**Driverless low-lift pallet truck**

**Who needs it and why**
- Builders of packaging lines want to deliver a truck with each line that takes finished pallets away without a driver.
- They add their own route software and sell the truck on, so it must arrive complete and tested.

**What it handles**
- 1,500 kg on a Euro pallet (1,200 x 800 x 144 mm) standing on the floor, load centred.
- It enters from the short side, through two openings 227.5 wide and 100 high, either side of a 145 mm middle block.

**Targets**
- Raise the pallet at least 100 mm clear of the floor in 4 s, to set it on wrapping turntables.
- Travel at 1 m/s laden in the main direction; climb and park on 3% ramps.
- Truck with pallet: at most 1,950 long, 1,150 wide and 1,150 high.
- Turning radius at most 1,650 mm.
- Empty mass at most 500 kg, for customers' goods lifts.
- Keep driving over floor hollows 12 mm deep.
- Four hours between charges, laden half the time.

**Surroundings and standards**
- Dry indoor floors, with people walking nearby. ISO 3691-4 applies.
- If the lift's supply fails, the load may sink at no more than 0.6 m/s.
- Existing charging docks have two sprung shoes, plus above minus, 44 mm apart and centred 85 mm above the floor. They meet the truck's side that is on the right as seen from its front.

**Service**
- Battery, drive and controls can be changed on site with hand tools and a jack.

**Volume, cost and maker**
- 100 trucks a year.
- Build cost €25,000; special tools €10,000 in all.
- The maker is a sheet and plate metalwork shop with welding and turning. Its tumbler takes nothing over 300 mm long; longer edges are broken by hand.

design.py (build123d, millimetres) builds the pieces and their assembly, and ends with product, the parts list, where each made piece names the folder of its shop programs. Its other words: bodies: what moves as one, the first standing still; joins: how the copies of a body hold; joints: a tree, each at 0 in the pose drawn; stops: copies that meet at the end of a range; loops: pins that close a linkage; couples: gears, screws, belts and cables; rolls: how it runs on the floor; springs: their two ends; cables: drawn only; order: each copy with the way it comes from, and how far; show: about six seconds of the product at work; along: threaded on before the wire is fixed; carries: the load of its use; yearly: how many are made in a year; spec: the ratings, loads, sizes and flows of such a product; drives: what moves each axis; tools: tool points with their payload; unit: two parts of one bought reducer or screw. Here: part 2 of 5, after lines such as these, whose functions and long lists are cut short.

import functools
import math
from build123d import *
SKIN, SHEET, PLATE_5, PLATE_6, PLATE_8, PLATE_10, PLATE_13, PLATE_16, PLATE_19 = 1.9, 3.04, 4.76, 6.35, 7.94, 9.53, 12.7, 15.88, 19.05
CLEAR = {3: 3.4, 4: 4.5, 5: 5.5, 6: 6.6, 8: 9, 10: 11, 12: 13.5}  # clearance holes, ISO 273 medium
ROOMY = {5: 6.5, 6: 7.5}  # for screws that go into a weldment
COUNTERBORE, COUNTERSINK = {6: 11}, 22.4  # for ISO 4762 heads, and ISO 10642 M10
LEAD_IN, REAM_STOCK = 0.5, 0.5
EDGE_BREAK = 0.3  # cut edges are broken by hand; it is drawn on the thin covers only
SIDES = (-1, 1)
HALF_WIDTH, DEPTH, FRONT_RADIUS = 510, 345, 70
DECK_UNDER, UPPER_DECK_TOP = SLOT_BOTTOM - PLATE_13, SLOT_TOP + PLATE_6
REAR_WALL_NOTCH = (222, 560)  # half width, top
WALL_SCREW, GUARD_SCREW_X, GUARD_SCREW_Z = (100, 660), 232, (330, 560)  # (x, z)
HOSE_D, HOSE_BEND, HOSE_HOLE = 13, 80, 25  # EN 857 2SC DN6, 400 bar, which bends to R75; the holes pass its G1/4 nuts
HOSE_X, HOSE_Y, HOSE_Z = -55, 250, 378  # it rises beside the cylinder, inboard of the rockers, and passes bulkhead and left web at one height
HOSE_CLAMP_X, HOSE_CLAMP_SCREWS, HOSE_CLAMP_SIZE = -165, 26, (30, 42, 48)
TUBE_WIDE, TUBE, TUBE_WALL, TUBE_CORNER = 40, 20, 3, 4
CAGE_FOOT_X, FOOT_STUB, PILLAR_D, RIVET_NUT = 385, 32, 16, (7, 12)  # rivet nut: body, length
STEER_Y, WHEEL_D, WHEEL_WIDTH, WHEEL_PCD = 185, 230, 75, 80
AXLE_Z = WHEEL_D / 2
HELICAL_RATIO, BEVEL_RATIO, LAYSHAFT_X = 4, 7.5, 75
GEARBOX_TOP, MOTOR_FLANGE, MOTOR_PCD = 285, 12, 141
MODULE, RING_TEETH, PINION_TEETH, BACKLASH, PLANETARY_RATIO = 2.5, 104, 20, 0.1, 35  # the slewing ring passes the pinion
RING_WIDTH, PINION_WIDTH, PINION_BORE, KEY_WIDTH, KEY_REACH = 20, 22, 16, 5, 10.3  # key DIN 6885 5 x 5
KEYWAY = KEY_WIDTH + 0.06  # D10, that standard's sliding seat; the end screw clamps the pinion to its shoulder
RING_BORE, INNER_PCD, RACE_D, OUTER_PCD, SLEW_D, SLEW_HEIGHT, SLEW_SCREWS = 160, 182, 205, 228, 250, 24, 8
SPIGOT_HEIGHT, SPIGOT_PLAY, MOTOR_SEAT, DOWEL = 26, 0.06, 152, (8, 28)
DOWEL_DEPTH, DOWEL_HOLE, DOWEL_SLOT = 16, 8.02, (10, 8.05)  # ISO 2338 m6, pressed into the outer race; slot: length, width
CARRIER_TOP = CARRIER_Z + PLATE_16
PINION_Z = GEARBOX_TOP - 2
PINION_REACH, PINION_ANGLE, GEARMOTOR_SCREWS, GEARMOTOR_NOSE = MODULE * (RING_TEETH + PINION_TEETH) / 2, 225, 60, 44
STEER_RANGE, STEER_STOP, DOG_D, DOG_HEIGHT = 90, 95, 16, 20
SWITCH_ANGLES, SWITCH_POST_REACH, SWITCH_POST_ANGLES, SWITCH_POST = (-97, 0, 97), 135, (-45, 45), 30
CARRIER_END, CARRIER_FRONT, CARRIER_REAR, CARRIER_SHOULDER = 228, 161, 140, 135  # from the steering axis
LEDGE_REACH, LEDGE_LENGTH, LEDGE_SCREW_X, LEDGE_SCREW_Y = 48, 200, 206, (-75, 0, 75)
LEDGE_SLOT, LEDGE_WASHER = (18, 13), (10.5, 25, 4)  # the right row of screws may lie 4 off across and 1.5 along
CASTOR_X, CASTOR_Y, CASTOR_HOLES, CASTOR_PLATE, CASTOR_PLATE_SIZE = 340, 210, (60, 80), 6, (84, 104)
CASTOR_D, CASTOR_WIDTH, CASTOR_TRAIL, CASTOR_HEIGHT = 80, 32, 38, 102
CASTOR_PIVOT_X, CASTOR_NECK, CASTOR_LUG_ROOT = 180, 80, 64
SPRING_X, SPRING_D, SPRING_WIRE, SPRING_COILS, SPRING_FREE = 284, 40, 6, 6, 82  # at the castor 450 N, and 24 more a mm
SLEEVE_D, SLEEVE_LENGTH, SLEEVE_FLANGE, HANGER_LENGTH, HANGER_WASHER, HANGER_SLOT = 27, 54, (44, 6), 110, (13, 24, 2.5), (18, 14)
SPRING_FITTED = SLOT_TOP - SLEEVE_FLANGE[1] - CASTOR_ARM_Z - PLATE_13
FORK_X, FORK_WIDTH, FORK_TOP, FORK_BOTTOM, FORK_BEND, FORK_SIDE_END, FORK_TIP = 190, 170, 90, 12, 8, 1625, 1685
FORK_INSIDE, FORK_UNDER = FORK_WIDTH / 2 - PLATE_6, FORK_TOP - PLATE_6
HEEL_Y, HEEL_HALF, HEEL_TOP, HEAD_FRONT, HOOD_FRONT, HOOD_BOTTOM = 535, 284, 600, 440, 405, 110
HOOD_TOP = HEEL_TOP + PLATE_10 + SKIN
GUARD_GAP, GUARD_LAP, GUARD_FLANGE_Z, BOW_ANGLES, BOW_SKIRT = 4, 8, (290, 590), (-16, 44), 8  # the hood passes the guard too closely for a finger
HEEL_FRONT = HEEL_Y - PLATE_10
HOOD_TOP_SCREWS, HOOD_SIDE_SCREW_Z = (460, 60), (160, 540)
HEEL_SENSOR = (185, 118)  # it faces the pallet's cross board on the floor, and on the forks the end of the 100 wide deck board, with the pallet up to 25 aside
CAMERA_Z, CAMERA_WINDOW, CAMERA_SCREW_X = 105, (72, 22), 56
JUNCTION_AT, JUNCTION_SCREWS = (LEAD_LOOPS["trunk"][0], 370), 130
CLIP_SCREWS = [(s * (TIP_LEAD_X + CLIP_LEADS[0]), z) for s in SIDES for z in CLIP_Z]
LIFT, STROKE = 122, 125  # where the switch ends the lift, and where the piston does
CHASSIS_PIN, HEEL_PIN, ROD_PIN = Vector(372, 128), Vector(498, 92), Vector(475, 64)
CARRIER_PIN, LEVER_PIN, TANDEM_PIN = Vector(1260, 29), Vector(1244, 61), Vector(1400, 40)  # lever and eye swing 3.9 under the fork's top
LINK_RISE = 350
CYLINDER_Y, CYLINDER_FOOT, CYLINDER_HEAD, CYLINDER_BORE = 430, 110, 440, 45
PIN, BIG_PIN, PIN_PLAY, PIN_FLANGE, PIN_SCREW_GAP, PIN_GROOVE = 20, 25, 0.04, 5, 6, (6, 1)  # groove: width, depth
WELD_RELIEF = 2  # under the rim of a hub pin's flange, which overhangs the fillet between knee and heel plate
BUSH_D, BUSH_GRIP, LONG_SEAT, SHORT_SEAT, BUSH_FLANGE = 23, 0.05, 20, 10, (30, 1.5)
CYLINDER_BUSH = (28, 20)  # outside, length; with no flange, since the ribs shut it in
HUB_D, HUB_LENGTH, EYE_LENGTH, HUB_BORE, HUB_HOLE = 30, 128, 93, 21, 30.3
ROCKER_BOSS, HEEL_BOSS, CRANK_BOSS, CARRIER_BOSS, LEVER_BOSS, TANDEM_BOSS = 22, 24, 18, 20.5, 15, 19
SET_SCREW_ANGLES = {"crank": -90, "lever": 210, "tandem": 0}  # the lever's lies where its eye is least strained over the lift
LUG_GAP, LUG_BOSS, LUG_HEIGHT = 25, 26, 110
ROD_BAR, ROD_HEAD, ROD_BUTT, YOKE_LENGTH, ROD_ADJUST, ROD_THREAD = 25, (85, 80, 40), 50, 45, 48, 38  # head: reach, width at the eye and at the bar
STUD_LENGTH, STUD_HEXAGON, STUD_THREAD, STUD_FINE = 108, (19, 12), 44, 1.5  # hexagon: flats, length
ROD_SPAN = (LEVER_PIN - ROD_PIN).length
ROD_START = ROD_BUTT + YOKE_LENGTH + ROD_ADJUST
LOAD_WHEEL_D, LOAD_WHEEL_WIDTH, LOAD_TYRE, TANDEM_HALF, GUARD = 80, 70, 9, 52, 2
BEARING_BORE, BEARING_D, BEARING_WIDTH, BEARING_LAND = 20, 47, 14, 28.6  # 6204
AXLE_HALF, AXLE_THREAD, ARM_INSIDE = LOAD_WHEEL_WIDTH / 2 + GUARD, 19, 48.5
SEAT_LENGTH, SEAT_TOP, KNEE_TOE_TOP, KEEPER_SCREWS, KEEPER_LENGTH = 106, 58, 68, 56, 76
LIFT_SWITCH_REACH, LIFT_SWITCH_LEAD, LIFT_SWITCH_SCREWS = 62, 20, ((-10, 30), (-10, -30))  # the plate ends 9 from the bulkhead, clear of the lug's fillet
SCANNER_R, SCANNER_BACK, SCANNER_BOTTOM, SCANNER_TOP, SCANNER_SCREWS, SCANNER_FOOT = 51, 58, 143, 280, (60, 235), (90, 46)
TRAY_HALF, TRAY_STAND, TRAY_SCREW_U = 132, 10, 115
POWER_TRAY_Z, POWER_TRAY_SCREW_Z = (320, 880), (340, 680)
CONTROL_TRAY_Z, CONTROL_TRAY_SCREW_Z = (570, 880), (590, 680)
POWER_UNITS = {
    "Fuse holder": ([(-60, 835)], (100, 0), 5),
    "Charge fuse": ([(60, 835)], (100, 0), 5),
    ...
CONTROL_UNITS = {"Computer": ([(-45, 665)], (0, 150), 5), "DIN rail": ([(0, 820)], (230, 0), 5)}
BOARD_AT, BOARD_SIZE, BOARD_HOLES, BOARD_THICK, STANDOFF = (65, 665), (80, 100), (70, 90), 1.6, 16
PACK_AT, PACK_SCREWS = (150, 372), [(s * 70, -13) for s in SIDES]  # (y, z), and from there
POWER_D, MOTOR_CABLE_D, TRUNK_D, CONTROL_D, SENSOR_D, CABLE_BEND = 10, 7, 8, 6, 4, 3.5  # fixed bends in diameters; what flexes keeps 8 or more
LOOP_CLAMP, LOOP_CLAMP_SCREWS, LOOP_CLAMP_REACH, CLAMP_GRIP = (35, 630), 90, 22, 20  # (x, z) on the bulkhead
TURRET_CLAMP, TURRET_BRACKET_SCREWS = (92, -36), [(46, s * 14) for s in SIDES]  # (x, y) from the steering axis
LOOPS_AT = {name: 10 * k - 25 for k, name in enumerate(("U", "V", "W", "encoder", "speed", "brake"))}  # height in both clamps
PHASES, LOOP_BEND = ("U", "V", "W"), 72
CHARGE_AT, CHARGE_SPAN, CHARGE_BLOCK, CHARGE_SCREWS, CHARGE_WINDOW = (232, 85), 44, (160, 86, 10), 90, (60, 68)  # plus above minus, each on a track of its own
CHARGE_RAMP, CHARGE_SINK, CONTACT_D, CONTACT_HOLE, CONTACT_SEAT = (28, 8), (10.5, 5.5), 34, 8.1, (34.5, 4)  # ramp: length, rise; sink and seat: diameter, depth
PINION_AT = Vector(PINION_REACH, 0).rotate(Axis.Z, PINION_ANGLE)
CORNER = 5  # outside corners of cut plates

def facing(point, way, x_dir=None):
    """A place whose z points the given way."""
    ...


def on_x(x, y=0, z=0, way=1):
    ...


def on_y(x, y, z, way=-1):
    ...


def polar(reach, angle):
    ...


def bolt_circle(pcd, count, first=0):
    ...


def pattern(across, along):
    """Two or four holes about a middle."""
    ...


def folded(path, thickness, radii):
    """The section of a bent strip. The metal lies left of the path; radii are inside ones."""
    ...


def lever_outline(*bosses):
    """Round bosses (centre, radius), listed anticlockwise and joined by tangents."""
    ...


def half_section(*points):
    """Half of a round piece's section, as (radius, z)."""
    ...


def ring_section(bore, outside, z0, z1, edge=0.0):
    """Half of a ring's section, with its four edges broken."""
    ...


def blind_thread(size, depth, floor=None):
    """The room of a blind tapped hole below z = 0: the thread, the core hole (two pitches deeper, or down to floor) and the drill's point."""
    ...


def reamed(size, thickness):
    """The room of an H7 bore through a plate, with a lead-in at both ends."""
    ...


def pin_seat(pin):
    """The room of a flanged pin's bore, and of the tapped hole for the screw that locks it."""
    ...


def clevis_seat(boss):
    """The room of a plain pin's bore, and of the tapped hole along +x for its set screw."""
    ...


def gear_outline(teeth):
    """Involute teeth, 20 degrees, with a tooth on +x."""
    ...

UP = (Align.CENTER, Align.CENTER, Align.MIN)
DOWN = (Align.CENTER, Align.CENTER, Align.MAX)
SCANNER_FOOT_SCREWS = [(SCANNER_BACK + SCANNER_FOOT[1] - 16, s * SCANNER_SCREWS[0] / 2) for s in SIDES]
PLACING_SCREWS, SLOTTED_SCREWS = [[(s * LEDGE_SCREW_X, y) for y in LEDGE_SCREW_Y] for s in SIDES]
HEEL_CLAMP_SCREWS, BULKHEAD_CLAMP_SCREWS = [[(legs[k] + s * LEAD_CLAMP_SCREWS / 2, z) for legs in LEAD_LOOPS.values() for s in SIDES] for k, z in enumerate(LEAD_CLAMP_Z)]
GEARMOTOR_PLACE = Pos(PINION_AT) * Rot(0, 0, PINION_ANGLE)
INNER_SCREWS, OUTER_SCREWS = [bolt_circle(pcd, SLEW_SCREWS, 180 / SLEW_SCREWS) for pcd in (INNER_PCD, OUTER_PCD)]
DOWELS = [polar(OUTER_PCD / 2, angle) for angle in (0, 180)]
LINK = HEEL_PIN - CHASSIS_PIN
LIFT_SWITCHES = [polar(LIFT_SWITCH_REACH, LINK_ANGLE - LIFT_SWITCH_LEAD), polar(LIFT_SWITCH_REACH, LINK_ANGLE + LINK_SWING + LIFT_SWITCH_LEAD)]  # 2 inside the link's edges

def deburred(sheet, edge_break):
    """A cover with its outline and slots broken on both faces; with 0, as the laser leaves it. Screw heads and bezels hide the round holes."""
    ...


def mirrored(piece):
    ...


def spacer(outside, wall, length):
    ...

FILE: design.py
def make_heel_plate():
    with BuildPart() as plate:
        with BuildSketch() as outline:
            inner = FORK_X - FORK_WIDTH / 2
            Polygon((-inner, 30), (inner, 30), (inner, FORK_TOP), (HEEL_HALF, FORK_TOP), (HEEL_HALF, HEEL_TOP),
                    (-HEEL_HALF, HEEL_TOP), (-HEEL_HALF, FORK_TOP), (-inner, FORK_TOP), align=None)
            fillet(outline.vertices().group_by(Axis.Y)[1].sort_by(Axis.X)[1:3], FORK_BEND + PLATE_6)
            with Locations((0, CAMERA_Z)):
                RectangleRounded(*CAMERA_WINDOW, CORNER, mode=Mode.SUBTRACT)
        extrude(amount=PLATE_10)
        with Locations(*[(s * HEEL_SENSOR[0], HEEL_SENSOR[1]) for s in SIDES]):
            Hole(12 / 2)  # M12 x 1
        with Locations(*[(s * CAMERA_SCREW_X, CAMERA_Z) for s in SIDES], *[(JUNCTION_AT[0], JUNCTION_AT[1] + s * JUNCTION_SCREWS / 2) for s in SIDES], *HEEL_CLAMP_SCREWS, *CLIP_SCREWS):
            Hole(5 / 2)
        with Locations(*[on_x(s * HEEL_HALF, z, PLATE_10 / 2, s) for s in SIDES for z in HOOD_SIDE_SCREW_Z]):
            add(blind_thread(5, 10), mode=Mode.SUBTRACT)
    return plate.part


def make_head_plate():
    with BuildPart() as plate:
        with BuildSketch():
            RectangleRounded(2 * HEEL_HALF - 10, HEEL_Y - HEAD_FRONT, CORNER)
        extrude(amount=PLATE_10)
        with Locations(*pattern(*HOOD_TOP_SCREWS)):
            Hole(5 / 2)
    return plate.part


def make_knee():
    """Laps inside a fork's wall, rises along the heel plate, and holds the rocker's and the upper link's pins."""
    front, toe, sole = HEEL_PIN.X - 30, HEEL_Y + 145, FORK_BOTTOM + 10
    with BuildPart() as knee:
        with BuildSketch() as outline:
            Polygon((front, HEEL_TOP), (front, sole + 34), (front + 34, sole), (toe, sole), (toe, KNEE_TOE_TOP), (HEEL_FRONT, KNEE_TOE_TOP), (HEEL_FRONT, HEEL_TOP), align=None)
            fillet(outline.vertices().group_by(Axis.X)[-1], 2 * CORNER)
        extrude(amount=PLATE_13)
        with Locations(HEEL_PIN, HEEL_PIN + (0, LINK_RISE)):
            add(pin_seat(PIN), mode=Mode.SUBTRACT)
    return knee.part


def make_head_rib():
    """Takes the cylinder's push into the heel plate. Above its boss it steps back, to rise behind the guard's bow."""
    root, top, boss, neck = HEEL_FRONT - CYLINDER_Y, HEEL_TOP - CYLINDER_HEAD, LUG_BOSS + 2, HEAD_FRONT + 10 - CYLINDER_Y
    with BuildPart() as rib:
        with BuildSketch():
            with BuildLine():
                Polyline((0, -boss), (boss + 10, -boss), (root - 25, -290), (root, -290), (root, top), (neck, top), (neck, boss + neck), (0, boss))
                ThreePointArc((0, boss), (-boss, 0), (0, -boss))
            make_face()
        extrude(amount=PLATE_13)
        add(pin_seat(BIG_PIN), mode=Mode.SUBTRACT)
    return rib.part


def make_pivot_seat():
    """Takes the carrier's pin from below, so that no pin end shows in the fork's side. Welded at its ends and top, clear of the keeper.
    Its two feet are clamped against one bar with the fork's edges, which sets the pin's height to 0.5."""
    slot = PIN + 0.3
    with BuildPart() as seat:
        with BuildSketch():
            with Locations((0, FORK_BOTTOM - CARRIER_PIN.Y)):
                Rectangle(SEAT_LENGTH, SEAT_TOP - FORK_BOTTOM, align=(Align.CENTER, Align.MIN))
            with Locations((0, -PIN / 2)):
                Rectangle(KEEPER_LENGTH + 4, PIN, align=(Align.CENTER, Align.MAX), mode=Mode.SUBTRACT)
            with Locations((0, PIN / 2 - slot)):
                SlotOverall(2 * slot, slot, rotation=90, mode=Mode.SUBTRACT)
        extrude(amount=PLATE_13)
        with Locations(*[on_y(s * KEEPER_SCREWS / 2, -PIN / 2, PLATE_13 / 2) for s in SIDES]):
            add(blind_thread(5, 11), mode=Mode.SUBTRACT)
    return seat.part


def make_keeper():
    with BuildPart() as keeper:
        with BuildSketch():
            RectangleRounded(12, KEEPER_LENGTH, 2)
            with Locations(*pattern(0, KEEPER_SCREWS)):
                Circle(CLEAR[5] / 2, mode=Mode.SUBTRACT)
        extrude(amount=SHEET)
    return keeper.part


def make_heel_hood(edge_break=EDGE_BREAK):
    x, top = HEEL_HALF + SKIN, HOOD_TOP
    with BuildPart() as hood:
        extrude(Plane.XZ * folded([(x, HOOD_BOTTOM), (x, top), (-x, top), (-x, HOOD_BOTTOM)], SKIN, [2, 2]), HEEL_Y + 1 - HOOD_FRONT, dir=(0, 1, 0))
        with Locations(*[(u, (HEEL_Y + HEAD_FRONT) / 2 - HOOD_FRONT + v) for u, v in pattern(*HOOD_TOP_SCREWS)]):
            Hole(ROOMY[5] / 2)
        with Locations(*[on_x(0, HEEL_Y - PLATE_10 / 2 - HOOD_FRONT, z) for z in HOOD_SIDE_SCREW_Z]):
            Hole(ROOMY[5] / 2)
    return deburred(hood.part, edge_break)


def bow_path():
    """As (y, z): the tangents to the arc along which the hood's front edge rises, a gap inside it and carried on to the rear wall."""
    centre, radius = Vector(HOOD_FRONT, HOOD_TOP) - LINK, LINK.length - GUARD_GAP
    (low, high), middle = BOW_ANGLES, sum(BOW_ANGLES) / 2
    corner = centre + polar(radius / math.cos(math.radians(high - middle)), middle)
    start = centre + polar(radius, low) + polar(BOW_SKIRT, low - 90)
    return start, corner, corner + polar((corner.X - DEPTH - 2 * SKIN) / math.sin(math.radians(high)), high + 90)


def make_guard_bow():
    """Closes the gap between cabinet and hood from above, at every height of the forks."""
    with BuildPart() as bow:
        extrude(Plane.YZ * folded(bow_path(), SKIN, [LINK.length - GUARD_GAP - SKIN]), HEEL_HALF - GUARD_GAP - SKIN, both=True)
    return bow.part


def make_guard_cheek_right():
    """Closes that gap from the side, and laps inside the hood."""
    x, rear, (start, corner, end), (low, high) = HEEL_HALF - GUARD_GAP, HOOD_FRONT + GUARD_LAP, bow_path(), GUARD_FLANGE_Z
    with BuildPart() as cheek:
        with BuildSketch(Plane.YZ.offset(x)) as side:
            Polygon((end.X, HOOD_BOTTOM), (rear, HOOD_BOTTOM), (rear, start.Y), start, corner, end, align=None)
            fillet(side.vertices().sort_by_distance(corner)[0], LINK.length - GUARD_GAP)
            fillet(side.vertices().group_by(Axis.X)[-1], CORNER)
        extrude(amount=-SKIN)
        extrude(Pos(0, 0, low) * folded([(REAR_WALL_NOTCH[0], DEPTH), (x, DEPTH), (x, HOOD_FRONT)], SKIN, [SKIN]), high - low, dir=(0, 0, 1))
        with Locations(*[on_y(GUARD_SCREW_X, DEPTH, z) for z in GUARD_SCREW_Z]):
            Hole(ROOMY[5] / 2)
    return cheek.part


def make_guard_cheek_left():
    return mirrored(make_guard_cheek_right())


# ---------------------------------------------------------------- lift linkage

def make_rocker():
    """About the chassis pin. Two stand on a hub with the rod's eye between them; each holds all three pins, so that no weld carries torque."""
    crank = ROD_PIN - CHASSIS_PIN
    with BuildPart() as plate:
        extrude(lever_outline(((0, 0), ROCKER_BOSS), (crank, CRANK_BOSS), (LINK, HEEL_BOSS)), PLATE_13, dir=(0, 0, 1))
        add(pin_seat(PIN), mode=Mode.SUBTRACT)
        with Locations(LINK):
            Hole(HUB_HOLE / 2)
        with Locations(Pos(crank) * Rot(0, 0, SET_SCREW_ANGLES["crank"])):
            add(clevis_seat(CRANK_BOSS), mode=Mode.SUBTRACT)
    return plate.part


def make_upper_link():
    with BuildPart() as plate:
        extrude(lever_outline(((0, 0), ROCKER_BOSS), (LINK, HEEL_BOSS)), PLATE_19, dir=(0, 0, 1))
        add(reamed(BUSH_D, PLATE_19), mode=Mode.SUBTRACT)
        with Locations(LINK):
            Hole(HUB_HOLE / 2)
    return plate.part


def make_carrier_arm():
    """A bell crank in one piece, from the rod's pin round the hub to the tandem's. The rod's eye passes 6 from the hub, clear of its 4 mm fillet."""
    tip, lever = TANDEM_PIN - CARRIER_PIN, LEVER_PIN - CARRIER_PIN
    with BuildPart() as arm:
        extrude(lever_outline(((0, 0), CARRIER_BOSS), (tip, TANDEM_BOSS), (lever, LEVER_BOSS)), PLATE_13, dir=(0, 0, 1))
        Hole(HUB_HOLE / 2)
        for name, pin, boss in (("tandem", tip, TANDEM_BOSS), ("lever", lever, LEVER_BOSS + 2)):  # the lever's set screw enters by the straight flank
            with Locations(Pos(pin) * Rot(0, 0, SET_SCREW_ANGLES[name])):
                add(clevis_seat(boss), mode=Mode.SUBTRACT)
    return arm.part


def bushed_tube(length):
    """Spreads two long bushes wide apart; its seats are reamed after welding."""
    end, seat, drilled, c = length / 2, length / 2 - LONG_SEAT - 1, (BUSH_D - REAM_STOCK) / 2, LEAD_IN
    half = [(HUB_BORE / 2, seat - (drilled - HUB_BORE / 2) / math.tan(math.radians(59))), (drilled, seat), (BUSH_D / 2, seat), (BUSH_D / 2, end - c), (BUSH_D / 2 + c, end), (HUB_D / 2 - c, end), (HUB_D / 2, end - c)]
    with BuildPart() as tube:
        revolve(half_section(*half[::-1], *[(r, -z) for r, z in half]), Axis.Z)
    return tube.part


def make_hub():
    """Welded through a pair of rockers or carrier arms, or through an upper link."""
    return bushed_tube(HUB_LENGTH)


def make_eye():
    """Welded across each end of a rod, and under a castor arm."""
    return bushed_tube(EYE_LENGTH)


def flanged_pin(size, length, relief=0):
    r, rim = (size - PIN_PLAY) / 2, size / 2 + 2 * PIN_SCREW_GAP
    underside = [(rim - relief, 0), (rim, relief)] if relief else [(rim, 0)]
    with BuildPart() as pin:
        revolve(half_section((0, -length), (r - 1, -length), (r, 1 - length), (r, 0), *underside, (rim, PIN_FLANGE - LEAD_IN), (rim - LEAD_IN, PIN_FLANGE), (0, PIN_FLANGE)), Axis.Z)
        with Locations((size / 2 + PIN_SCREW_GAP, 0)):
            Hole(CLEAR[5] / 2)
    return pin.part


def make_hub_pin():
    return flanged_pin(PIN, 2 * FORK_INSIDE + 1, WELD_RELIEF)


def make_lug_pin():
    return flanged_pin(PIN, LUG_GAP + 2 * PLATE_13 + 1)


def make_pivot_pin():
    return flanged_pin(PIN, 2 * (ARM_INSIDE + PLATE_13) + 1)


def make_cylinder_pin():
    return flanged_pin(BIG_PIN, LUG_GAP + 2 * PLATE_13 + 1)


def plain_pin(half_length, groove_at=None):
    """With a groove for a set screw, if any."""
    r, (width, depth) = (PIN - PIN_PLAY) / 2, PIN_GROOVE
    with BuildPart() as pin:
        revolve(half_section((0, -half_length), (r - 1, -half_length), (r, 1 - half_length), (r, half_length - 1), (r - 1, half_length), (0, half_length)), Axis.Z)
        if groove_at:
            revolve(ring_section(PIN - 2 * depth, PIN, groove_at - width / 2, groove_at + width / 2), Axis.Z, mode=Mode.SUBTRACT)
    return pin.part


def make_clevis_pin():
    """For the rods' eyes and the tandems."""
    return plain_pin(ARM_INSIDE + PLATE_13 + 1, ARM_INSIDE + PLATE_13 / 2)


def make_carrier_pin():
    return plain_pin(FORK_INSIDE - 0.65)


def make_rod_head():
    """About the rod's pin. It spreads the bar's thrust along the eye, out to both bushes."""
    reach, wide, narrow = ROD_HEAD
    half = [(HUB_D / 2, wide / 2), (HUB_D / 2 + 10, wide / 2), (reach, narrow / 2)]
    with BuildPart() as head:
        with BuildSketch():
            Polygon(*[(x, -y) for x, y in half], *half[::-1], align=None)
            with Locations((ROD_BUTT, 0)):
                Rectangle(reach, ROD_BAR + 0.3, align=(Align.MIN, Align.CENTER), mode=Mode.SUBTRACT)
        extrude(amount=PLATE_13 / 2, both=True)
    return head.part


def make_rod_stud():
    """Sets the rod's length in place, as a turnbuckle: M16 x 2 right-hand toward +z, M16 x 1.5 left-hand toward -z.
    A flat of the hexagon gives 0.6, which is 2.5 at the load wheels. Two turns either way give 7, and leave 26 of thread engaged."""
    flats, length = STUD_HEXAGON
    half = [(0, STUD_LENGTH / 2), (16 / 2 - 1.5, STUD_LENGTH / 2), (16 / 2, STUD_LENGTH / 2 - 1.5)]
    with BuildPart() as stud:
        revolve(half_section(*[(r, -z) for r, z in half], *half[::-1]), Axis.Z)
        extrude(hexagon(flats), length / 2, both=True)
    return stud.part


def make_push_rod():
    with BuildPart() as rod:
        Box(ROD_SPAN - ROD_BUTT - ROD_START, ROD_BAR, ROD_BAR, align=(Align.MIN, Align.CENTER, Align.CENTER))
        with Locations(on_x(0, way=-1)):
            add(blind_thread(16, ROD_THREAD), mode=Mode.SUBTRACT)
    return rod.part


def make_yoke_block():
    with BuildPart() as block:
        Box(YOKE_LENGTH, ROD_BAR, ROD_BAR, align=(Align.MIN, Align.CENTER, Align.CENTER))
        with Locations(on_x(0)):
            Hole(16 / 2)  # M16 x 1.5 left-hand
    return block.part


def make_tandem_plate():
    with BuildPart() as plate:
        with BuildSketch():
            SlotCenterToCenter(2 * TANDEM_HALF, 42)
        extrude(amount=PLATE_10)
        add(reamed(BUSH_D, PLATE_10), mode=Mode.SUBTRACT)
        with Locations(*[(x, 0, PLATE_10) for x, _ in pattern(2 * TANDEM_HALF, 0)]):
            CounterSinkHole(CLEAR[10] / 2, COUNTERSINK / 2, counter_sink_angle=90)
    return plate.part


def make_axle():
    seat, collar, shoulder = (BEARING_BORE + 0.01) / 2, 12.5, LOAD_WHEEL_WIDTH / 2 - BEARING_WIDTH
    half = [(0, AXLE_HALF), (seat - LEAD_IN, AXLE_HALF), (seat, AXLE_HALF - LEAD_IN), (seat, shoulder), (collar, shoulder)]
    with BuildPart() as axle:
        revolve(half_section(*[(r, -z) for r, z in half], *half[::-1]), Axis.Z)
        with Locations(*[facing((0, 0, s * AXLE_HALF), (0, 0, s)) for s in SIDES]):
            add(blind_thread(10, AXLE_THREAD), mode=Mode.SUBTRACT)
    return axle.part


def make_thread_guard():
    """Bears on the inner ring only, and keeps string out of the bearing."""
    with BuildPart() as guard:
        revolve(half_section((10.1, 0), (13.5, 0), (13.5, 0.6), (24, 0.6), (24, GUARD), (10.1, GUARD)), Axis.Z)
    return guard.part


def make_lift_switch_plate():
    with BuildPart() as plate:
        low, high = LIFT_SWITCH_SCREWS[::-1]
        extrude(lever_outline((low, 10), (LIFT_SWITCHES[0], 13), (LIFT_SWITCHES[1], 13), (high, 10)), PLATE_5, dir=(0, 0, 1))
        Hole(PIN / 2 + 2)
        with Locations(*LIFT_SWITCH_SCREWS):
            Hole(CLEAR[5] / 2)
        with Locations(*LIFT_SWITCHES):
            Hole(12 / 2)  # M12 x 1
    return plate.part

# ---------------------------------------------------------------- drive carrier and steering

def make_drive_carrier():
    """About the steering axis; round holes place it on the left ledge, and slots take up the weldment's span on the right. Two lugs in its opening stop the steering dog.
    The slewing ring's dowel on the pinion's side enters a reamed hole, and the other a slot, which takes up 1 either way in their distance."""
    half = [(CARRIER_SHOULDER, -CARRIER_FRONT), (CARRIER_END, -LEDGE_LENGTH / 2), (CARRIER_END, LEDGE_LENGTH / 2), (CARRIER_SHOULDER, CARRIER_REAR)]
    with BuildPart() as plate:
        with BuildSketch() as outline:
            Polygon(*half, *[(-x, y) for x, y in half[::-1]], align=None)
            fillet(outline.vertices(), 2 * CORNER)
            Circle(RACE_D / 2 + 1.5, mode=Mode.SUBTRACT)
            for s in SIDES:
                with Locations(Rot(0, 0, s * STEER_STOP) * Pos(INNER_PCD / 2 - DOG_D / 2, s * (DOG_D / 2 + 7))):
                    Rectangle(25, 14, align=(Align.MIN, Align.CENTER))
            with Locations(PINION_AT):
                Circle(GEARMOTOR_NOSE / 2 + 0.15, mode=Mode.SUBTRACT)
            with Locations(*SLOTTED_SCREWS):
                SlotOverall(*LEDGE_SLOT, mode=Mode.SUBTRACT)
        extrude(amount=PLATE_16)
        with Locations(*OUTER_SCREWS, *PLACING_SCREWS):
            Hole(CLEAR[10] / 2)
        with Locations(DOWELS[1]):
            add(reamed(DOWEL_HOLE, PLATE_16), mode=Mode.SUBTRACT)
        with BuildSketch():
            with Locations(DOWELS[0]):
                SlotOverall(*DOWEL_SLOT)
        extrude(amount=PLATE_16, mode=Mode.SUBTRACT)
        chamfer(plate.edges(Select.LAST).group_by(Axis.Z)[0], LEAD_IN)
        with Locations(*[GEARMOTOR_PLACE * Pos(*p) for p in pattern(GEARMOTOR_SCREWS, GEARMOTOR_SCREWS)], *[polar(SWITCH_POST_REACH, a) for a in SWITCH_POST_ANGLES]):
            Hole(6 / 2)
        with Locations(*[(HOSE_CLAMP_X, HOSE_Y - STEER_Y + v) for _, v in pattern(0, HOSE_CLAMP_SCREWS)]):
            Hole(6 / 2)
    return plate.part


def make_ring_gear():
    with BuildPart() as gear:
        extrude(gear_outline(RING_TEETH), RING_WIDTH, dir=(0, 0, 1))
        add(reamed(RING_BORE, RING_WIDTH), mode=Mode.SUBTRACT)
        with Locations(*INNER_SCREWS):
            Hole(CLEAR[8] / 2)
    return gear.part


def make_pinion():
    with BuildPart() as gear:
        extrude(gear_outline(PINION_TEETH), PINION_WIDTH, dir=(0, 0, 1))
        add(reamed(PINION_BORE, PINION_WIDTH), mode=Mode.SUBTRACT)
        Box(KEY_REACH, KEYWAY, PINION_WIDTH, align=(Align.MIN, Align.CENTER, Align.MIN), mode=Mode.SUBTRACT)
    return gear.part


def make_steering_dog():
    return spacer(DOG_D, 3.5, DOG_HEIGHT)


def make_switch_arc():
    """Holds the three steering switches over the dog's path."""
    with BuildPart() as arc:
        with BuildSketch():
            SlotArc(Edge.make_three_point_arc(*[polar(INNER_PCD / 2, a) for a in SWITCH_ANGLES]), 30)
            for angle in SWITCH_POST_ANGLES:
                SlotCenterPoint(polar((SWITCH_POST_REACH + INNER_PCD / 2) / 2, angle), polar(SWITCH_POST_REACH, angle), 22)
        extrude(amount=PLATE_5)
        with Locations(*[polar(INNER_PCD / 2, a) for a in SWITCH_ANGLES]):
            Hole(12 / 2)  # M12 x 1
        with Locations(*[polar(SWITCH_POST_REACH, a) for a in SWITCH_POST_ANGLES]):
            Hole(CLEAR[6] / 2)
    return arc.part


def make_switch_post():
    return spacer(12, 2.5, SWITCH_POST)


# ---------------------------------------------------------------- castor suspension

def make_castor_arm():
    """From its pivot outward. It lies on its eye; the castor hangs under its end, and the hanger screw passes its slot."""
    reach, (length, width) = CASTOR_X - CASTOR_PIVOT_X, CASTOR_PLATE_SIZE
    half = [(-HUB_D / 2, CASTOR_NECK / 2), (reach - length, CASTOR_NECK / 2), (reach - length / 2, width / 2), (reach + length / 2, width / 2)]
    with BuildPart() as arm:
        with BuildSketch() as outline:
            Polygon(*[(x, -y) for x, y in half], *half[::-1], align=None)
            fillet(outline.vertices(), 2 * CORNER)
            with Locations((SPRING_X - CASTOR_PIVOT_X - HANGER_SLOT[1] / 2, 0)):
                SlotOverall(*HANGER_SLOT, align=(Align.MIN, Align.CENTER), mode=Mode.SUBTRACT)
        extrude(amount=PLATE_13)
        with Locations(*[(reach + u, v) for u, v in pattern(*CASTOR_HOLES)]):
            Hole(8 / 2)
    return arm.part


def castor_face():
    with BuildSketch() as face:
        RectangleRounded(*CASTOR_PLATE_SIZE, 2 * CORNER)
        with Locations(*pattern(*CASTOR_HOLES)):
            Circle(CLEAR[8] / 2, mode=Mode.SUBTRACT)
    return face.sketch


def make_castor_shim():
    """Comes out when the drive tyre has worn by its thickness."""
    with BuildPart() as shim:
        extrude(castor_face(), PLATE_5)
    return shim.part


def make_spring():
    """The room that its coils take, as fitted."""
    return spacer(SPRING_D, SPRING_WIRE, SPRING_FITTED)


def make_spring_sleeve():
    """Seats and guides the spring."""
    bore, r, rim, end = CLEAR[12] / 2, SLEEVE_D / 2, SLEEVE_FLANGE[0] / 2, -SLEEVE_LENGTH
    with BuildPart() as sleeve:
        revolve(half_section((bore, end), (r - 1, end), (r, end + 1), (r, 0), (rim, 0), (rim, SLEEVE_FLANGE[1]), (bore, SLEEVE_FLANGE[1])), Axis.Z)
    return sleeve.part


# ---------------------------------------------------------------- mounts of the electrics

def unit_screws(units):
    return [(u + a, v + b) for places, spacing, _ in units.values() for u, v in places for a, b in pattern(*spacing)]


def tray(heights, screw_heights, units, standoffs=()):
    """Its face lies on z = 0. Thick aluminium holds the units' screws and spreads their heat."""
    with BuildPart() as plate:
        with BuildSketch():
            with Locations((0, heights[0])):
                RectangleRounded(2 * TRAY_HALF, heights[1] - heights[0], 2 * CORNER, align=(Align.CENTER, Align.MIN))
        extrude(amount=-PLATE_8)
        with Locations(*[(s * TRAY_SCREW_U, z) for s in SIDES for z in screw_heights]):
            Hole(CLEAR[6] / 2)
        with Locations(*unit_screws(units)):
            Hole(5 / 2)
        for place in standoffs:
            with Locations(place):
                Hole(4.2 / 2)
    return plate.part


STANDOFF_PLACES = [(BOARD_AT[0] + u, BOARD_AT[1] + v) for u, v in pattern(*BOARD_HOLES)]


def make_power_tray():
    return tray(POWER_TRAY_Z, POWER_TRAY_SCREW_Z, POWER_UNITS)


def make_control_tray():
    return tray(CONTROL_TRAY_Z, CONTROL_TRAY_SCREW_Z, CONTROL_UNITS, STANDOFF_PLACES)


def make_tray_spacer():
    return spacer(12, 2.5, TRAY_STAND)


def make_scanner_bracket():
    """About the scanner's axis. The slots let the scan plane be levelled."""
    width, reach = SCANNER_FOOT
    with BuildPart() as bracket:
        section = folded([(SCANNER_BACK, SCANNER_SCREWS[1] + 12 - UPPER_DECK_TOP), (SCANNER_BACK, 0), (SCANNER_BACK + reach, 0)], SHEET, [3])
        extrude(Plane.XZ * section, width / 2, both=True)
        with Locations(*SCANNER_FOOT_SCREWS):
            Hole(CLEAR[6] / 2)
        with BuildSketch(Plane.YZ.offset(SCANNER_BACK)):
            with Locations(*[(s * SCANNER_SCREWS[0] / 2, SCANNER_SCREWS[1] - UPPER_DECK_TOP) for s in SIDES]):
                SlotCenterToCenter(3, CLEAR[5], rotation=90)
        extrude(amount=SHEET, mode=Mode.SUBTRACT)
    return bracket.part


def make_turret_bracket():
    """About the steering axis, on the brake. It carries the clamp that turns with the motor, so that the plugs take no load."""
    (x, y), (screw_x, screw_y), middle = TURRET_CLAMP, TURRET_BRACKET_SCREWS[1], LOOP_CLAMP[1] - BRAKE_TOP
    front = y - CLAMP_GRIP / 2
    with BuildPart() as bracket:
        section = folded([(screw_x - 9, 0), (x + PLATE_5, 0), (x + PLATE_5, middle + LOOP_CLAMP_SCREWS / 2 + 8)], PLATE_5, [5])
        extrude(Pos(0, front) * (Plane.XZ * section), screw_y + 9 - front, dir=(0, 1, 0))
        with Locations(*TURRET_BRACKET_SCREWS):
            Hole(CLEAR[6] / 2)
        with Locations(*[on_x(x, y, middle + v) for _, v in pattern(0, LOOP_CLAMP_SCREWS)]):
            Hole(5 / 2)
    return bracket.part


def make_output_board():
    with BuildPart() as board:
        with BuildSketch():
            Rectangle(*BOARD_SIZE)
            with Locations(*pattern(*BOARD_HOLES)):
                Circle(3.2 / 2, mode=Mode.SUBTRACT)
        extrude(amount=BOARD_THICK)
    return board.part


def make_charging_block():
    """Stands on the outside of the skirt. The dock's sprung shoes ride up its ramps onto the pads; its screws are sunk between the two tracks."""
    with BuildPart() as block:
        (length, height, thick), (ramp, rise) = CHARGE_BLOCK, CHARGE_RAMP
        with BuildSketch():
            RectangleRounded(length, height, CORNER)
        extrude(amount=thick)
        with BuildSketch(Plane.XZ):
            Polygon((length / 2, thick - rise), (length / 2, thick), (length / 2 - ramp, thick), align=None)
            mirror(about=Plane.YZ)
        extrude(amount=height / 2, both=True, mode=Mode.SUBTRACT)
        with Locations(*[(*p, thick) for p in pattern(0, CHARGE_SPAN)]):
            CounterBoreHole(CONTACT_HOLE / 2, CONTACT_SEAT[0] / 2, CONTACT_SEAT[1])
        with Locations(*[(*p, thick) for p in pattern(CHARGE_SCREWS, 0)]):
            CounterBoreHole(CLEAR[5] / 2, CHARGE_SINK[0] / 2, CHARGE_SINK[1])
    return block.part


CONTACT_HEAD, CONTACT_STUD, CONTACT_THREAD = 5, 26, 23


def make_charging_contact():
    """A brass pad on an M8 stud, 1 proud of the block, with a lead-in from below the block's face. The cable's lug is gripped between two nuts, not through the plastic."""
    rim = CONTACT_D / 2
    with BuildPart() as contact:
        revolve(half_section((0, -CONTACT_STUD), (3.2, -CONTACT_STUD), (4, 0.8 - CONTACT_STUD), (4, 0), (rim, 0), (rim, CONTACT_HEAD - 1.5), (rim - 3, CONTACT_HEAD), (0, CONTACT_HEAD)), Axis.Z)
    return contact.part


# ---------------------------------------------------------------- standard parts

CAP_HEAD = {4: (7, 3), 5: (8.5, 4), 6: (10, 5), 8: (13, 6), 10: (16, 8), 12: (18, 10)}  # ISO 4762: head, key
BUTTON_HEAD = {3: (5.7, 1.65, 2), 4: (7.6, 2.2, 2.5), 5: (9.5, 2.75, 3), 6: (10.5, 3.3, 4)}  # ISO 7380: head, height, key
SUNK_HEAD = {6: (13.44, 4, 2.6), 10: (COUNTERSINK, 6, 4.4)}  # ISO 10642: head, key, its depth


def hexagon(flats, z=0.0):
    with BuildSketch(Plane.XY.offset(z)) as outline:
        RegularPolygon(flats / 2, 6, major_radius=False)
    return outline.sketch


def shank(size, length):
    return [(0, -length), (size / 2 - 0.6, -length), (size / 2, 0.6 - length)]


@functools.cache
def make_cap_screw(size, length):
    head, key = CAP_HEAD[size]
    with BuildPart() as screw:
        revolve(half_section(*shank(size, length), (size / 2, 0), (head / 2, 0), (head / 2, 0.9 * size), (head / 2 - 0.1 * size, size), (0, size)), Axis.Z)
        extrude(hexagon(key, size), -size / 2, mode=Mode.SUBTRACT)
    return screw.part


@functools.cache
def make_button_screw(size, length):
    head, height, key = BUTTON_HEAD[size]
    with BuildPart() as screw:
        with BuildSketch(Plane.XZ):
            with BuildLine():
                Polyline((0.65 * key, height), (0, height), *shank(size, length), (size / 2, 0), (head / 2, 0), (head / 2, 0.15 * height))
                SagittaArc((head / 2, 0.15 * height), (0.65 * key, height), -0.1 * height)
            make_face()
        revolve(axis=Axis.Z)
        extrude(hexagon(key, height), -0.6 * height, mode=Mode.SUBTRACT)
    return screw.part


def make_hanger_screw():
    """ISO 4017 M12, threaded up to its head. It holds the castor arm against its spring, and is set so that the castor just meets the floor."""
    with BuildPart() as screw:
        revolve(half_section(*shank(12, HANGER_LENGTH), (6, 0), (0, 0)), Axis.Z)
        extrude(hexagon(18), 7.5)
    return screw.part


def make_countersunk_screw(size, length):
    head, key, depth = SUNK_HEAD[size]
    with BuildPart() as screw:
        revolve(half_section(*shank(size, length), (size / 2, (size - head) / 2), (head / 2, 0), (0, 0)), Axis.Z)
        extrude(hexagon(key), -depth, mode=Mode.SUBTRACT)
    return screw.part


@functools.cache
def make_set_screw(size, length):
    with BuildPart() as screw:
        revolve(half_section(*shank(size, length), (size / 2, 0), (0, 0)), Axis.Z)
        extrude(hexagon(size / 2), -2.3, mode=Mode.SUBTRACT)
    return screw.part


@functools.cache
def make_nut(size, flats, height):
    with BuildPart() as nut:
        extrude(hexagon(flats), height)
        Hole(size / 2)
    return nut.part


def make_lock_nut(size, flats, height):
    with BuildPart() as nut:
        extrude(hexagon(flats), height)
        Cylinder(flats / 2 - 0.5, height + 1.5, align=UP)
        Hole(size / 2)
    return nut.part


def make_ring(bore, outside, height):
    """Washers, standoffs and bearing rings."""
    with BuildPart() as ring:
        revolve(ring_section(bore, outside, 0, height), Axis.Z)
    return ring.part


def make_dowel():
    with BuildPart() as dowel:
        Cylinder(DOWEL[0] / 2, DOWEL[1], align=UP)
        chamfer(dowel.edges().filter_by(GeomType.CIRCLE), 0.8)
    return dowel.part


@functools.cache
def make_bush(seat):
    """The flange stands on z = 0."""
    bore, outside, c = PIN / 2, (BUSH_D + BUSH_GRIP) / 2, LEAD_IN
    rim, thick = BUSH_FLANGE[0] / 2, BUSH_FLANGE[1]
    with BuildPart() as bush:
        revolve(half_section((bore, -seat), (outside - c, -seat), (outside, c - seat), (outside, 0), (rim, 0), (rim, thick), (bore + c, thick), (bore, thick - c)), Axis.Z)
    return bush.part


def make_cylinder_bush():
    outside, length = CYLINDER_BUSH
    with BuildPart() as bush:
        revolve(ring_section(BIG_PIN, outside + BUSH_GRIP, -length / 2, length / 2, LEAD_IN), Axis.Z)
    return bush.part


RIVET_NUT_SLEEVE = 5


def make_tube_plug(width):
    with BuildPart() as plug:
        with BuildSketch():
            RectangleRounded(width - 2 * TUBE_WALL, TUBE - 2 * TUBE_WALL, TUBE_CORNER - TUBE_WALL + 0.5)
        extrude(amount=-5)
    return plug.part


def make_rivet_nut():
    """Flush type, M5, as set in the tube's wall."""
    r, length = RIVET_NUT[0] / 2, RIVET_NUT[1]
    with BuildPart() as nut:
        revolve(half_section((2.5, -length), (r, -length), (r, -TUBE_WALL - 1.2), (r + 0.8, -TUBE_WALL - 1.2), (r + 0.8, -TUBE_WALL), (r, -TUBE_WALL), (r, 0),
                             (2.9, 0), (2.9, -RIVET_NUT_SLEEVE), (2.5, -RIVET_NUT_SLEEVE)), Axis.Z)
    return nut.part


LUG_PALM, LUG_BARREL, M8_NUT = 2.5, (16, 22), 6.8  # barrel: offset, length


def make_cable_lug():
    """Angled, for 25 mm2 and M8."""
    with BuildPart() as lug:
        extrude(lever_outline(((0, 0), 8), ((0, LUG_BARREL[0]), 6)), LUG_PALM, dir=(0, 0, 1))
        Hole(8.4 / 2)
        with Locations((0, LUG_BARREL[0])):
            Cylinder(POWER_D / 2, LUG_BARREL[1], align=UP)
    return lug.part


def make_clinch_nut():
    with BuildPart() as nut:
        revolve(half_section((3, -0.9), (4.35, -0.9), (4.35, 0), (5.5, 0), (5.5, 4), (3, 4)), Axis.Z)
    return nut.part


# ---------------------------------------------------------------- bought wheels and drives

def make_load_wheel_core():
    half, seat, outside = LOAD_WHEEL_WIDTH / 2, (BEARING_D - 0.012) / 2, LOAD_WHEEL_D / 2 - LOAD_TYRE
    end = [(seat - 3, half - BEARING_WIDTH), (seat, half - BEARING_WIDTH), (seat, half), (outside, half)]
    with BuildPart() as core:
        revolve(half_section(*end[::-1], *[(r, -z) for r, z in end]), Axis.Z)
    return core.part


def tyre(bore, outside, width):
    with BuildPart() as tread:
        revolve(ring_section(bore, outside, -width / 2, width / 2), Axis.Z)
        fillet(tread.edges().filter_by(GeomType.CIRCLE).group_by(SortBy.RADIUS)[-1], 3)
    return tread.part


def make_load_tyre():
    return tyre(LOAD_WHEEL_D - 2 * LOAD_TYRE, LOAD_WHEEL_D, LOAD_WHEEL_WIDTH)


RIM_D, WHEEL_DISC, OUTPUT_FLANGE = 190, (-2, 10), 22


def make_drive_tyre():
    return tyre(RIM_D, WHEEL_D, WHEEL_WIDTH)


def make_drive_rim():
    with BuildPart() as rim:
        revolve(ring_section(RIM_D - 18, RIM_D, -WHEEL_WIDTH / 2, WHEEL_WIDTH / 2), Axis.Z)
        revolve(ring_section(40.05, RIM_D - 10, *WHEEL_DISC), Axis.Z)
        with Locations(*bolt_circle(WHEEL_PCD, 5)):
            Hole(CLEAR[10] / 2)
    return rim.part


OUTPUT_SHAFT, TAPER_BEARING, TAPER_BEARING_X, SHAFT_SEAL_X = 35, (72, 17), (32, 96), (24, 31)  # 30207 bearings
MOTOR_SHAFT, HELICAL_Z = 19, (246, 262)
MOTOR_SHAFT_END, MOTOR_SHAFT_PLAY, MOTOR_SHAFT_THREAD = 33, 0.02, 18
MOTOR_KEY, MOTOR_KEY_TOP, MOTOR_KEYWAY_TOP = 6, 12, 12.3  # key DIN 6885 6 x 6
INPUT_R = LAYSHAFT_X / (1 + HELICAL_RATIO)
AXLE = on_x(0, 0, AXLE_Z)


def make_gearbox_housing():
    """About the steering axis, with the floor at z = 0."""
    with BuildPart() as housing:
        extrude(Pos(0, 0, WHEEL_D + 8) * lever_outline(((0, 0), RACE_D / 2), ((LAYSHAFT_X, 0), 65)), GEARBOX_TOP - WHEEL_D - 8, dir=(0, 0, 1))
        with BuildSketch(Plane.XY.offset(AXLE_Z)):
            with Locations((LAYSHAFT_X + 1, 0)):
                RectangleRounded(66, 84, 15)
        extrude(amount=AXLE_Z + 10)
        revolve(ring_section(MOTOR_SEAT + SPIGOT_PLAY, RING_BORE - SPIGOT_PLAY, GEARBOX_TOP - 1, GEARBOX_TOP + SPIGOT_HEIGHT, LEAD_IN), Axis.Z)  # centres ring gear, slewing ring and motor
        revolve(AXLE * half_section((0, 24), (42, 24), (42, 42), (76, 42), (76, 104), (70, 110), (48, 110), (44, 120), (0, 120)), Axis((0, 0, AXLE_Z), (1, 0, 0)))
        revolve(AXLE * half_section((0, 24), (36, 24), (36, 49), (70, 49), (70, 96), (36, 96), (36, 113), (0, 113)), Axis((0, 0, AXLE_Z), (1, 0, 0)), mode=Mode.SUBTRACT)
        with Locations((LAYSHAFT_X, 0, AXLE_Z + 50)):
            Cylinder(10.03, GEARBOX_TOP - AXLE_Z - 60, align=UP, mode=Mode.SUBTRACT)
        with Locations((LAYSHAFT_X, 0, HELICAL_Z[0] - 0.1)):
            Cylinder(LAYSHAFT_X - INPUT_R + 1, HELICAL_Z[1] - HELICAL_Z[0] + 0.2, align=UP, mode=Mode.SUBTRACT)
        with Locations((0, 0, GEARBOX_TOP)):
            Hole(INPUT_R + 0.5, GEARBOX_TOP - HELICAL_Z[0] + 1)
            with Locations(*INNER_SCREWS):
                Hole(8 / 2, 19)
            with Locations(*bolt_circle(MOTOR_PCD, 4, 45)):
                Hole(6 / 2, 16)
    return housing.part


def make_gearbox_output():
    """Wheel flange, shaft and crown wheel; teeth are not drawn."""
    r, face = OUTPUT_SHAFT / 2, WHEEL_DISC[1]
    with BuildPart() as shaft:
        revolve(half_section((0, 0), (20, 0), (20, face), (52, face), (52, OUTPUT_FLANGE), (r, OUTPUT_FLANGE), (r, 49.1), (24, 49.1), (24, 54), (67.5, 54), (67.5, 65.8),
                             (48, 65.8), (24, 62), (24, 95.9), (r, 95.9), (r, 112), (0, 112)), Axis.Z)
        with Locations(*bolt_circle(WHEEL_PCD, 5)):
            Hole(10 / 2, OUTPUT_FLANGE + 1)
    return shaft.part


def make_gearbox_layshaft():
    """Bevel pinion below, helical wheel above."""
    wheel, (low, high) = LAYSHAFT_X - INPUT_R - 0.2, HELICAL_Z
    with BuildPart() as shaft:
        revolve(half_section((0, AXLE_Z + 51), (7, AXLE_Z + 51), (9, AXLE_Z + 69), (10, AXLE_Z + 69), (10, low), (wheel, low), (wheel, high), (10, high), (10, high + 12), (0, high + 12)), Axis.Z)
    return shaft.part


def keyed(shaft, reach, key, length):
    """A shaft end with its parallel key, standing on z = 0."""
    with BuildPart() as end:
        Cylinder(shaft / 2, length, align=UP)
        Box(reach, key, length, align=(Align.MIN, Align.CENTER, Align.MIN))
    return end.part


def make_gearbox_input():
    """The helical pinion comes loose with the gearbox. It slides onto the motor's keyed shaft, and a screw draws it against the shaft's end."""
    height = GEARBOX_TOP - HELICAL_Z[0] - 0.5
    with BuildPart() as pinion:
        Cylinder(INPUT_R, height, align=UP)
        with Locations((0, 0, GEARBOX_TOP - MOTOR_SHAFT_END - HELICAL_Z[0])):
            add(keyed(MOTOR_SHAFT, MOTOR_KEYWAY_TOP, MOTOR_KEY, MOTOR_SHAFT_END), mode=Mode.SUBTRACT)
        with Locations((0, 0, height)):
            Cone(MOTOR_SHAFT / 2, MOTOR_SHAFT / 2 + LEAD_IN, LEAD_IN, align=DOWN, mode=Mode.SUBTRACT)
        with Locations(facing((0, 0, 0), (0, 0, -1))):
            CounterSinkHole(CLEAR[6] / 2, SUNK_HEAD[6][0] / 2, counter_sink_angle=90)
    return pinion.part


MOTOR_D, MOTOR_LENGTH, MOTOR_CAP, ROTOR_D, ROTOR_Z = 125, 185, 70, 72, (30, 160)
MOTOR_SOCKETS = {name: (18 - 18 * (k % 3), 16 if name in PHASES else -2, 9) for k, name in enumerate(LOOPS_AT)}
BRAKE_HEIGHT, BRAKE_THREAD = 42, 14
BRAKE_TOP = GEARBOX_TOP + MOTOR_LENGTH + BRAKE_HEIGHT
PLUG = 12  # how far a socket stands out


def make_traction_stator():
    with BuildPart() as motor:
        Cylinder(MOTOR_SEAT / 2, MOTOR_FLANGE, align=UP)
        Cylinder(MOTOR_D / 2, MOTOR_LENGTH, align=UP)
        with Locations(*[(0, 0, z) for z in range(40, 160, 20)]):
            add(make_ring(MOTOR_D - 8, MOTOR_D + 1, 10), mode=Mode.SUBTRACT)
        Hole(MOTOR_SHAFT / 2 + 0.03)
        with Locations((0, 0, ROTOR_Z[0] - 0.1)):
            Cylinder(ROTOR_D / 2 + 0.5, ROTOR_Z[1] - ROTOR_Z[0] + 0.2, align=UP, mode=Mode.SUBTRACT)
        with Locations(*bolt_circle(MOTOR_PCD, 4, 45)):
            Hole(CLEAR[6] / 2)
    return motor.part


def make_traction_rotor():
    with BuildPart() as rotor:
        with Locations((0, 0, -MOTOR_SHAFT_END)):
            add(keyed(MOTOR_SHAFT - MOTOR_SHAFT_PLAY, MOTOR_KEY_TOP, MOTOR_KEY, MOTOR_SHAFT_END - 1))
            chamfer(rotor.edges().group_by(Axis.Z)[0], LEAD_IN)
            Hole(6 / 2, MOTOR_SHAFT_THREAD)
        with Locations((0, 0, -1)):
            Cylinder(MOTOR_SHAFT / 2, MOTOR_LENGTH + MOTOR_CAP - 12, align=UP)
        revolve(ring_section(0, ROTOR_D, *ROTOR_Z), Axis.Z)
        revolve(ring_section(0, 84, MOTOR_LENGTH + 0.3, MOTOR_LENGTH + 7), Axis.Z)  # brake disc
    return rotor.part


def make_traction_brake():
    """Spring applied; it stands on the motor's end shield. Its lever frees the wheel when the battery is flat."""
    with BuildPart() as brake:
        revolve(half_section((44, 0), (55, 0), (55, BRAKE_HEIGHT), (11, BRAKE_HEIGHT), (11, 7.3), (44, 7.3)), Axis.Z)
        with Locations(*[(*p, BRAKE_HEIGHT) for p in TURRET_BRACKET_SCREWS]):
            Hole(6 / 2, BRAKE_THREAD)
        with Locations(on_x(-50, 0, 30, -1)):
            Cylinder(4, 30, align=UP)
            with Locations((0, 0, 30)):
                Cylinder(7, 18, align=UP)
    return brake.part


def make_traction_encoder():
    """With the sockets of motor and brake in its lid, and its own two outputs."""
    height = MOTOR_CAP - BRAKE_HEIGHT
    with BuildPart() as encoder:
        Cylinder(36, height, align=UP)
        Cylinder(MOTOR_SHAFT / 2 + 0.1, height - 10, align=UP, mode=Mode.SUBTRACT)
        for u, v, d in MOTOR_SOCKETS.values():
            with Locations((u, v, height)):
                Cylinder(d / 2, PLUG, align=UP)
    return encoder.part


def raceway(play):
    r, z = RACE_D / 2 + play, SLEW_HEIGHT / 2 + 0.5
    return [(r, z - 5), (r + 5, z), (r, z + 5)]


def make_slew_inner():
    with BuildPart() as ring:
        revolve(half_section((RING_BORE / 2, 0), (RACE_D / 2, 0), *raceway(0), (RACE_D / 2, SLEW_HEIGHT), (RING_BORE / 2, SLEW_HEIGHT)), Axis.Z)
        with Locations((0, 0, SLEW_HEIGHT)):
            with Locations(*INNER_SCREWS):
                CounterBoreHole(CLEAR[8] / 2, 7, 9)
            with Locations((INNER_PCD / 2, 0)):
                Hole(8 / 2, 16)
    return ring.part


def make_slew_outer():
    inside, top = RACE_D / 2 + 0.05, SLEW_HEIGHT + 1
    with BuildPart() as ring:
        revolve(half_section((inside, 1), (SLEW_D / 2, 1), (SLEW_D / 2, top), (inside, top), *raceway(0.05)[::-1]), Axis.Z)
        with Locations(*OUTER_SCREWS):
            Hole(10 / 2)
        with Locations(*DOWELS):
            with Locations((0, 0, 1)):
                add(reamed(DOWEL[0], SLEW_HEIGHT), mode=Mode.SUBTRACT)
    return ring.part


PLANETARY_LENGTH, SERVO_D, SERVO_LENGTH, GEARMOTOR_FLANGE = 85, 64, 105, 8
SERVO_SOCKETS = {"motor": (-15, 0, 10), "encoder": (15, 0, 9), "angle": (0, 18, 9)}
SHAFT_END = PINION_Z + 0.5 - CARRIER_TOP
NOSE_END = PINION_Z + PINION_WIDTH + 3 - CARRIER_TOP


def make_planetary_housing():
    with BuildPart() as housing:
        with BuildSketch():
            RectangleRounded(GEARMOTOR_SCREWS + 14, GEARMOTOR_SCREWS + 14, 7)
            with Locations(*pattern(GEARMOTOR_SCREWS, GEARMOTOR_SCREWS)):
                Circle(CLEAR[6] / 2, mode=Mode.SUBTRACT)
        extrude(amount=GEARMOTOR_FLANGE)
        Cylinder(SERVO_D / 2, PLANETARY_LENGTH, align=UP)
        Cylinder(GEARMOTOR_NOSE / 2, -NOSE_END, align=DOWN)
        Hole(10.03)
        revolve(ring_section(0, 50.2, 11.9, 70.1), Axis.Z, mode=Mode.SUBTRACT)
    return housing.part


def make_planetary_output():
    """Planet carrier and keyed shaft."""
    with BuildPart() as shaft:
        with Locations((0, 0, SHAFT_END)):
            add(keyed(PINION_BORE - 0.04, KEY_REACH - 0.2, KEY_WIDTH - 0.04, PINION_WIDTH - 0.5))
        revolve(half_section((0, NOSE_END - 3), (10, NOSE_END - 3), (10, 12), (25, 12), (25, 70), (7.1, 70), (7.1, 50), (0, 50)), Axis.Z)
        with Locations((0, 0, SHAFT_END)):
            Hole(6 / 2, 18)
    return shaft.part


def make_steering_stator():
    with BuildPart() as motor:
        Cylinder(SERVO_D / 2, SERVO_LENGTH, align=UP)
        revolve(half_section((0, 0), (7.03, 0), (7.03, 11.9), (16.5, 11.9), (16.5, 70.1), (7.03, 70.1), (7.03, 92), (0, 92)), Axis.Z, mode=Mode.SUBTRACT)
        for u, v, d in SERVO_SOCKETS.values():
            with Locations((u, v, SERVO_LENGTH)):
                Cylinder(d / 2, PLUG, align=UP)
    return motor.part


def make_steering_rotor():
    """With the sun gear on its shaft."""
    with BuildPart() as rotor:
        revolve(half_section((0, -34), (7, -34), (7, 12), (16, 12), (16, 70), (7, 70), (7, 90), (0, 90)), Axis.Z)
    return rotor.part


def make_castor_plate():
    with BuildPart() as plate:
        extrude(castor_face(), -CASTOR_PLATE)
        revolve(half_section((0, 0), (0, -17), (26, -17), (26, -13), (20, -13), (20, 0)), Axis.Z)  # king pin
    return plate.part


CASTOR_AXLE = (-CASTOR_TRAIL, CASTOR_D / 2 - CASTOR_HEIGHT)


def make_castor_fork():
    inside, leg, head = CASTOR_WIDTH / 2 + 1.5, 4, 4.5
    with BuildPart() as fork:
        for s in SIDES:
            extrude(Plane.YZ.offset(s * (inside + leg / 2)) * lever_outline((CASTOR_AXLE, 14), ((20, -14), 6), ((-20, -14), 6)), leg / 2, both=True)
        revolve(ring_section(40.1, 74, -20, -CASTOR_PLATE - 0.05), Axis.Z)
        revolve(ring_section(0, 52.2, -20, -12.95), Axis.Z, mode=Mode.SUBTRACT)
        with Locations(on_x(0, *CASTOR_AXLE)):
            Cylinder(6, 2 * (inside + leg))
        for s in SIDES:  # axle bolt's head and nut
            extrude(on_x(0, *CASTOR_AXLE, s) * hexagon(18, inside + leg), head)
    return fork.part


def make_castor_wheel():
    with BuildPart() as wheel:
        revolve(ring_section(12.06, CASTOR_D - 20, -CASTOR_WIDTH / 2, CASTOR_WIDTH / 2), Axis.Z)
        revolve(ring_section(12.06, 24, -CASTOR_WIDTH / 2 - 1.4, CASTOR_WIDTH / 2 + 1.4), Axis.Z)
    return wheel.part


def make_castor_tyre():
    return tyre(CASTOR_D - 20, CASTOR_D, CASTOR_WIDTH)


BARREL_D, BARREL_Z, BORE_FLOOR, PISTON, PISTON_ROD, OIL_PORT = 55, (34, 275), 75, 38, 22, (45, 60)
BORE_Z = (BORE_FLOOR, BORE_FLOOR + PISTON + STROKE)
PORT_THREAD, PORT_PITCH, PORT_DEPTH, ORIFICE, ELBOW_RISE = 13.16, 1.337, 11, 2.5, 28  # G1/4, ISO 228
BREATHER_D, BREATHER_REACH, BREATHER_BORE = 12, 38, 3


def cylinder_eye(toward):
    half = LUG_GAP / 2 - 0.4
    with BuildPart() as eye:
        extrude(Plane.YZ * lever_outline(((0, 0), 23), ((0, toward * 22), 16)), half, both=True)
        with Locations(on_x(-half)):
            add(reamed(CYLINDER_BUSH[0], 2 * half), mode=Mode.SUBTRACT)
    return eye.part


def make_cylinder_barrel():
    """About its foot pin."""
    with BuildPart() as barrel:
        add(cylinder_eye(1))
        revolve(ring_section(0, BARREL_D, *BARREL_Z), Axis.Z)
        with Locations(on_x(-OIL_PORT[0], 0, OIL_PORT[1])):
            Cylinder(11, OIL_PORT[0], align=UP)
            Cylinder(PORT_THREAD / 2, PORT_DEPTH + 2, align=UP, mode=Mode.SUBTRACT)
            Cylinder(3, OIL_PORT[0], align=UP, mode=Mode.SUBTRACT)
        with Locations(on_y(0, 0, BORE_Z[1])):  # the breather of the room above the piston, beyond the seal's travel; its filter is left out
            Cylinder(BREATHER_D / 2, BREATHER_REACH, align=UP)
            Cylinder(BREATHER_BORE / 2, BREATHER_REACH, align=UP, mode=Mode.SUBTRACT)
        revolve(half_section((0, OIL_PORT[1] - 3), (3, OIL_PORT[1] - 3), (3, BORE_Z[0]), (CYLINDER_BORE / 2, BORE_Z[0]), (CYLINDER_BORE / 2, BORE_Z[1]),
                             (PISTON_ROD / 2 + 0.03, BORE_Z[1]), (PISTON_ROD / 2 + 0.03, BARREL_Z[1]), (0, BARREL_Z[1])), Axis.Z, mode=Mode.SUBTRACT)
    return barrel.part


def make_port_restrictor():
    """An elbow with a fixed orifice, screwed into the cylinder's port. Should the hose burst, the rated load sinks at 0.3 m/s; ISO 3691-1 allows 0.6."""
    reach = -HOSE_X - OIL_PORT[0]
    with BuildPart() as elbow:
        Box(19, 19, 2 * reach, align=UP)
        Cylinder(PORT_THREAD / 2, PORT_DEPTH, align=DOWN)
        with Locations(on_y(0, 0, reach, 1)):
            Cylinder(HOSE_D / 2, ELBOW_RISE, align=UP)
        with Locations(on_y(0, -3, reach, 1)):
            Cylinder(3, ELBOW_RISE + 3, align=UP, mode=Mode.SUBTRACT)
        revolve(half_section((0, -PORT_DEPTH), (ORIFICE / 2, -PORT_DEPTH), (ORIFICE / 2, 2 - PORT_DEPTH), (2.5, 2 - PORT_DEPTH), (2.5, reach), (0, reach)), Axis.Z, mode=Mode.SUBTRACT)
    return elbow.part


def make_cylinder_rod():
    """About its head pin."""
    bottom = CYLINDER_FOOT + BORE_Z[0] - CYLINDER_HEAD
    with BuildPart() as rod:
        add(cylinder_eye(-1))
        revolve(ring_section(0, PISTON_ROD, bottom, -25), Axis.Z)
        revolve(ring_section(0, CYLINDER_BORE - 0.06, bottom, bottom + PISTON), Axis.Z)
    return rod.part


PACK_AXIS = 70
PACK_SOCKETS = {"plus": (-25, 130, 12), "minus": (25, 130, 12), "valve": (25, 0, 9)}
PACK_FACE = PACK_AXIS + 57
PACK_OUTLET = Vector(PACK_AT[0] - HOSE_Y, HOSE_Z - PACK_AT[1], 50)
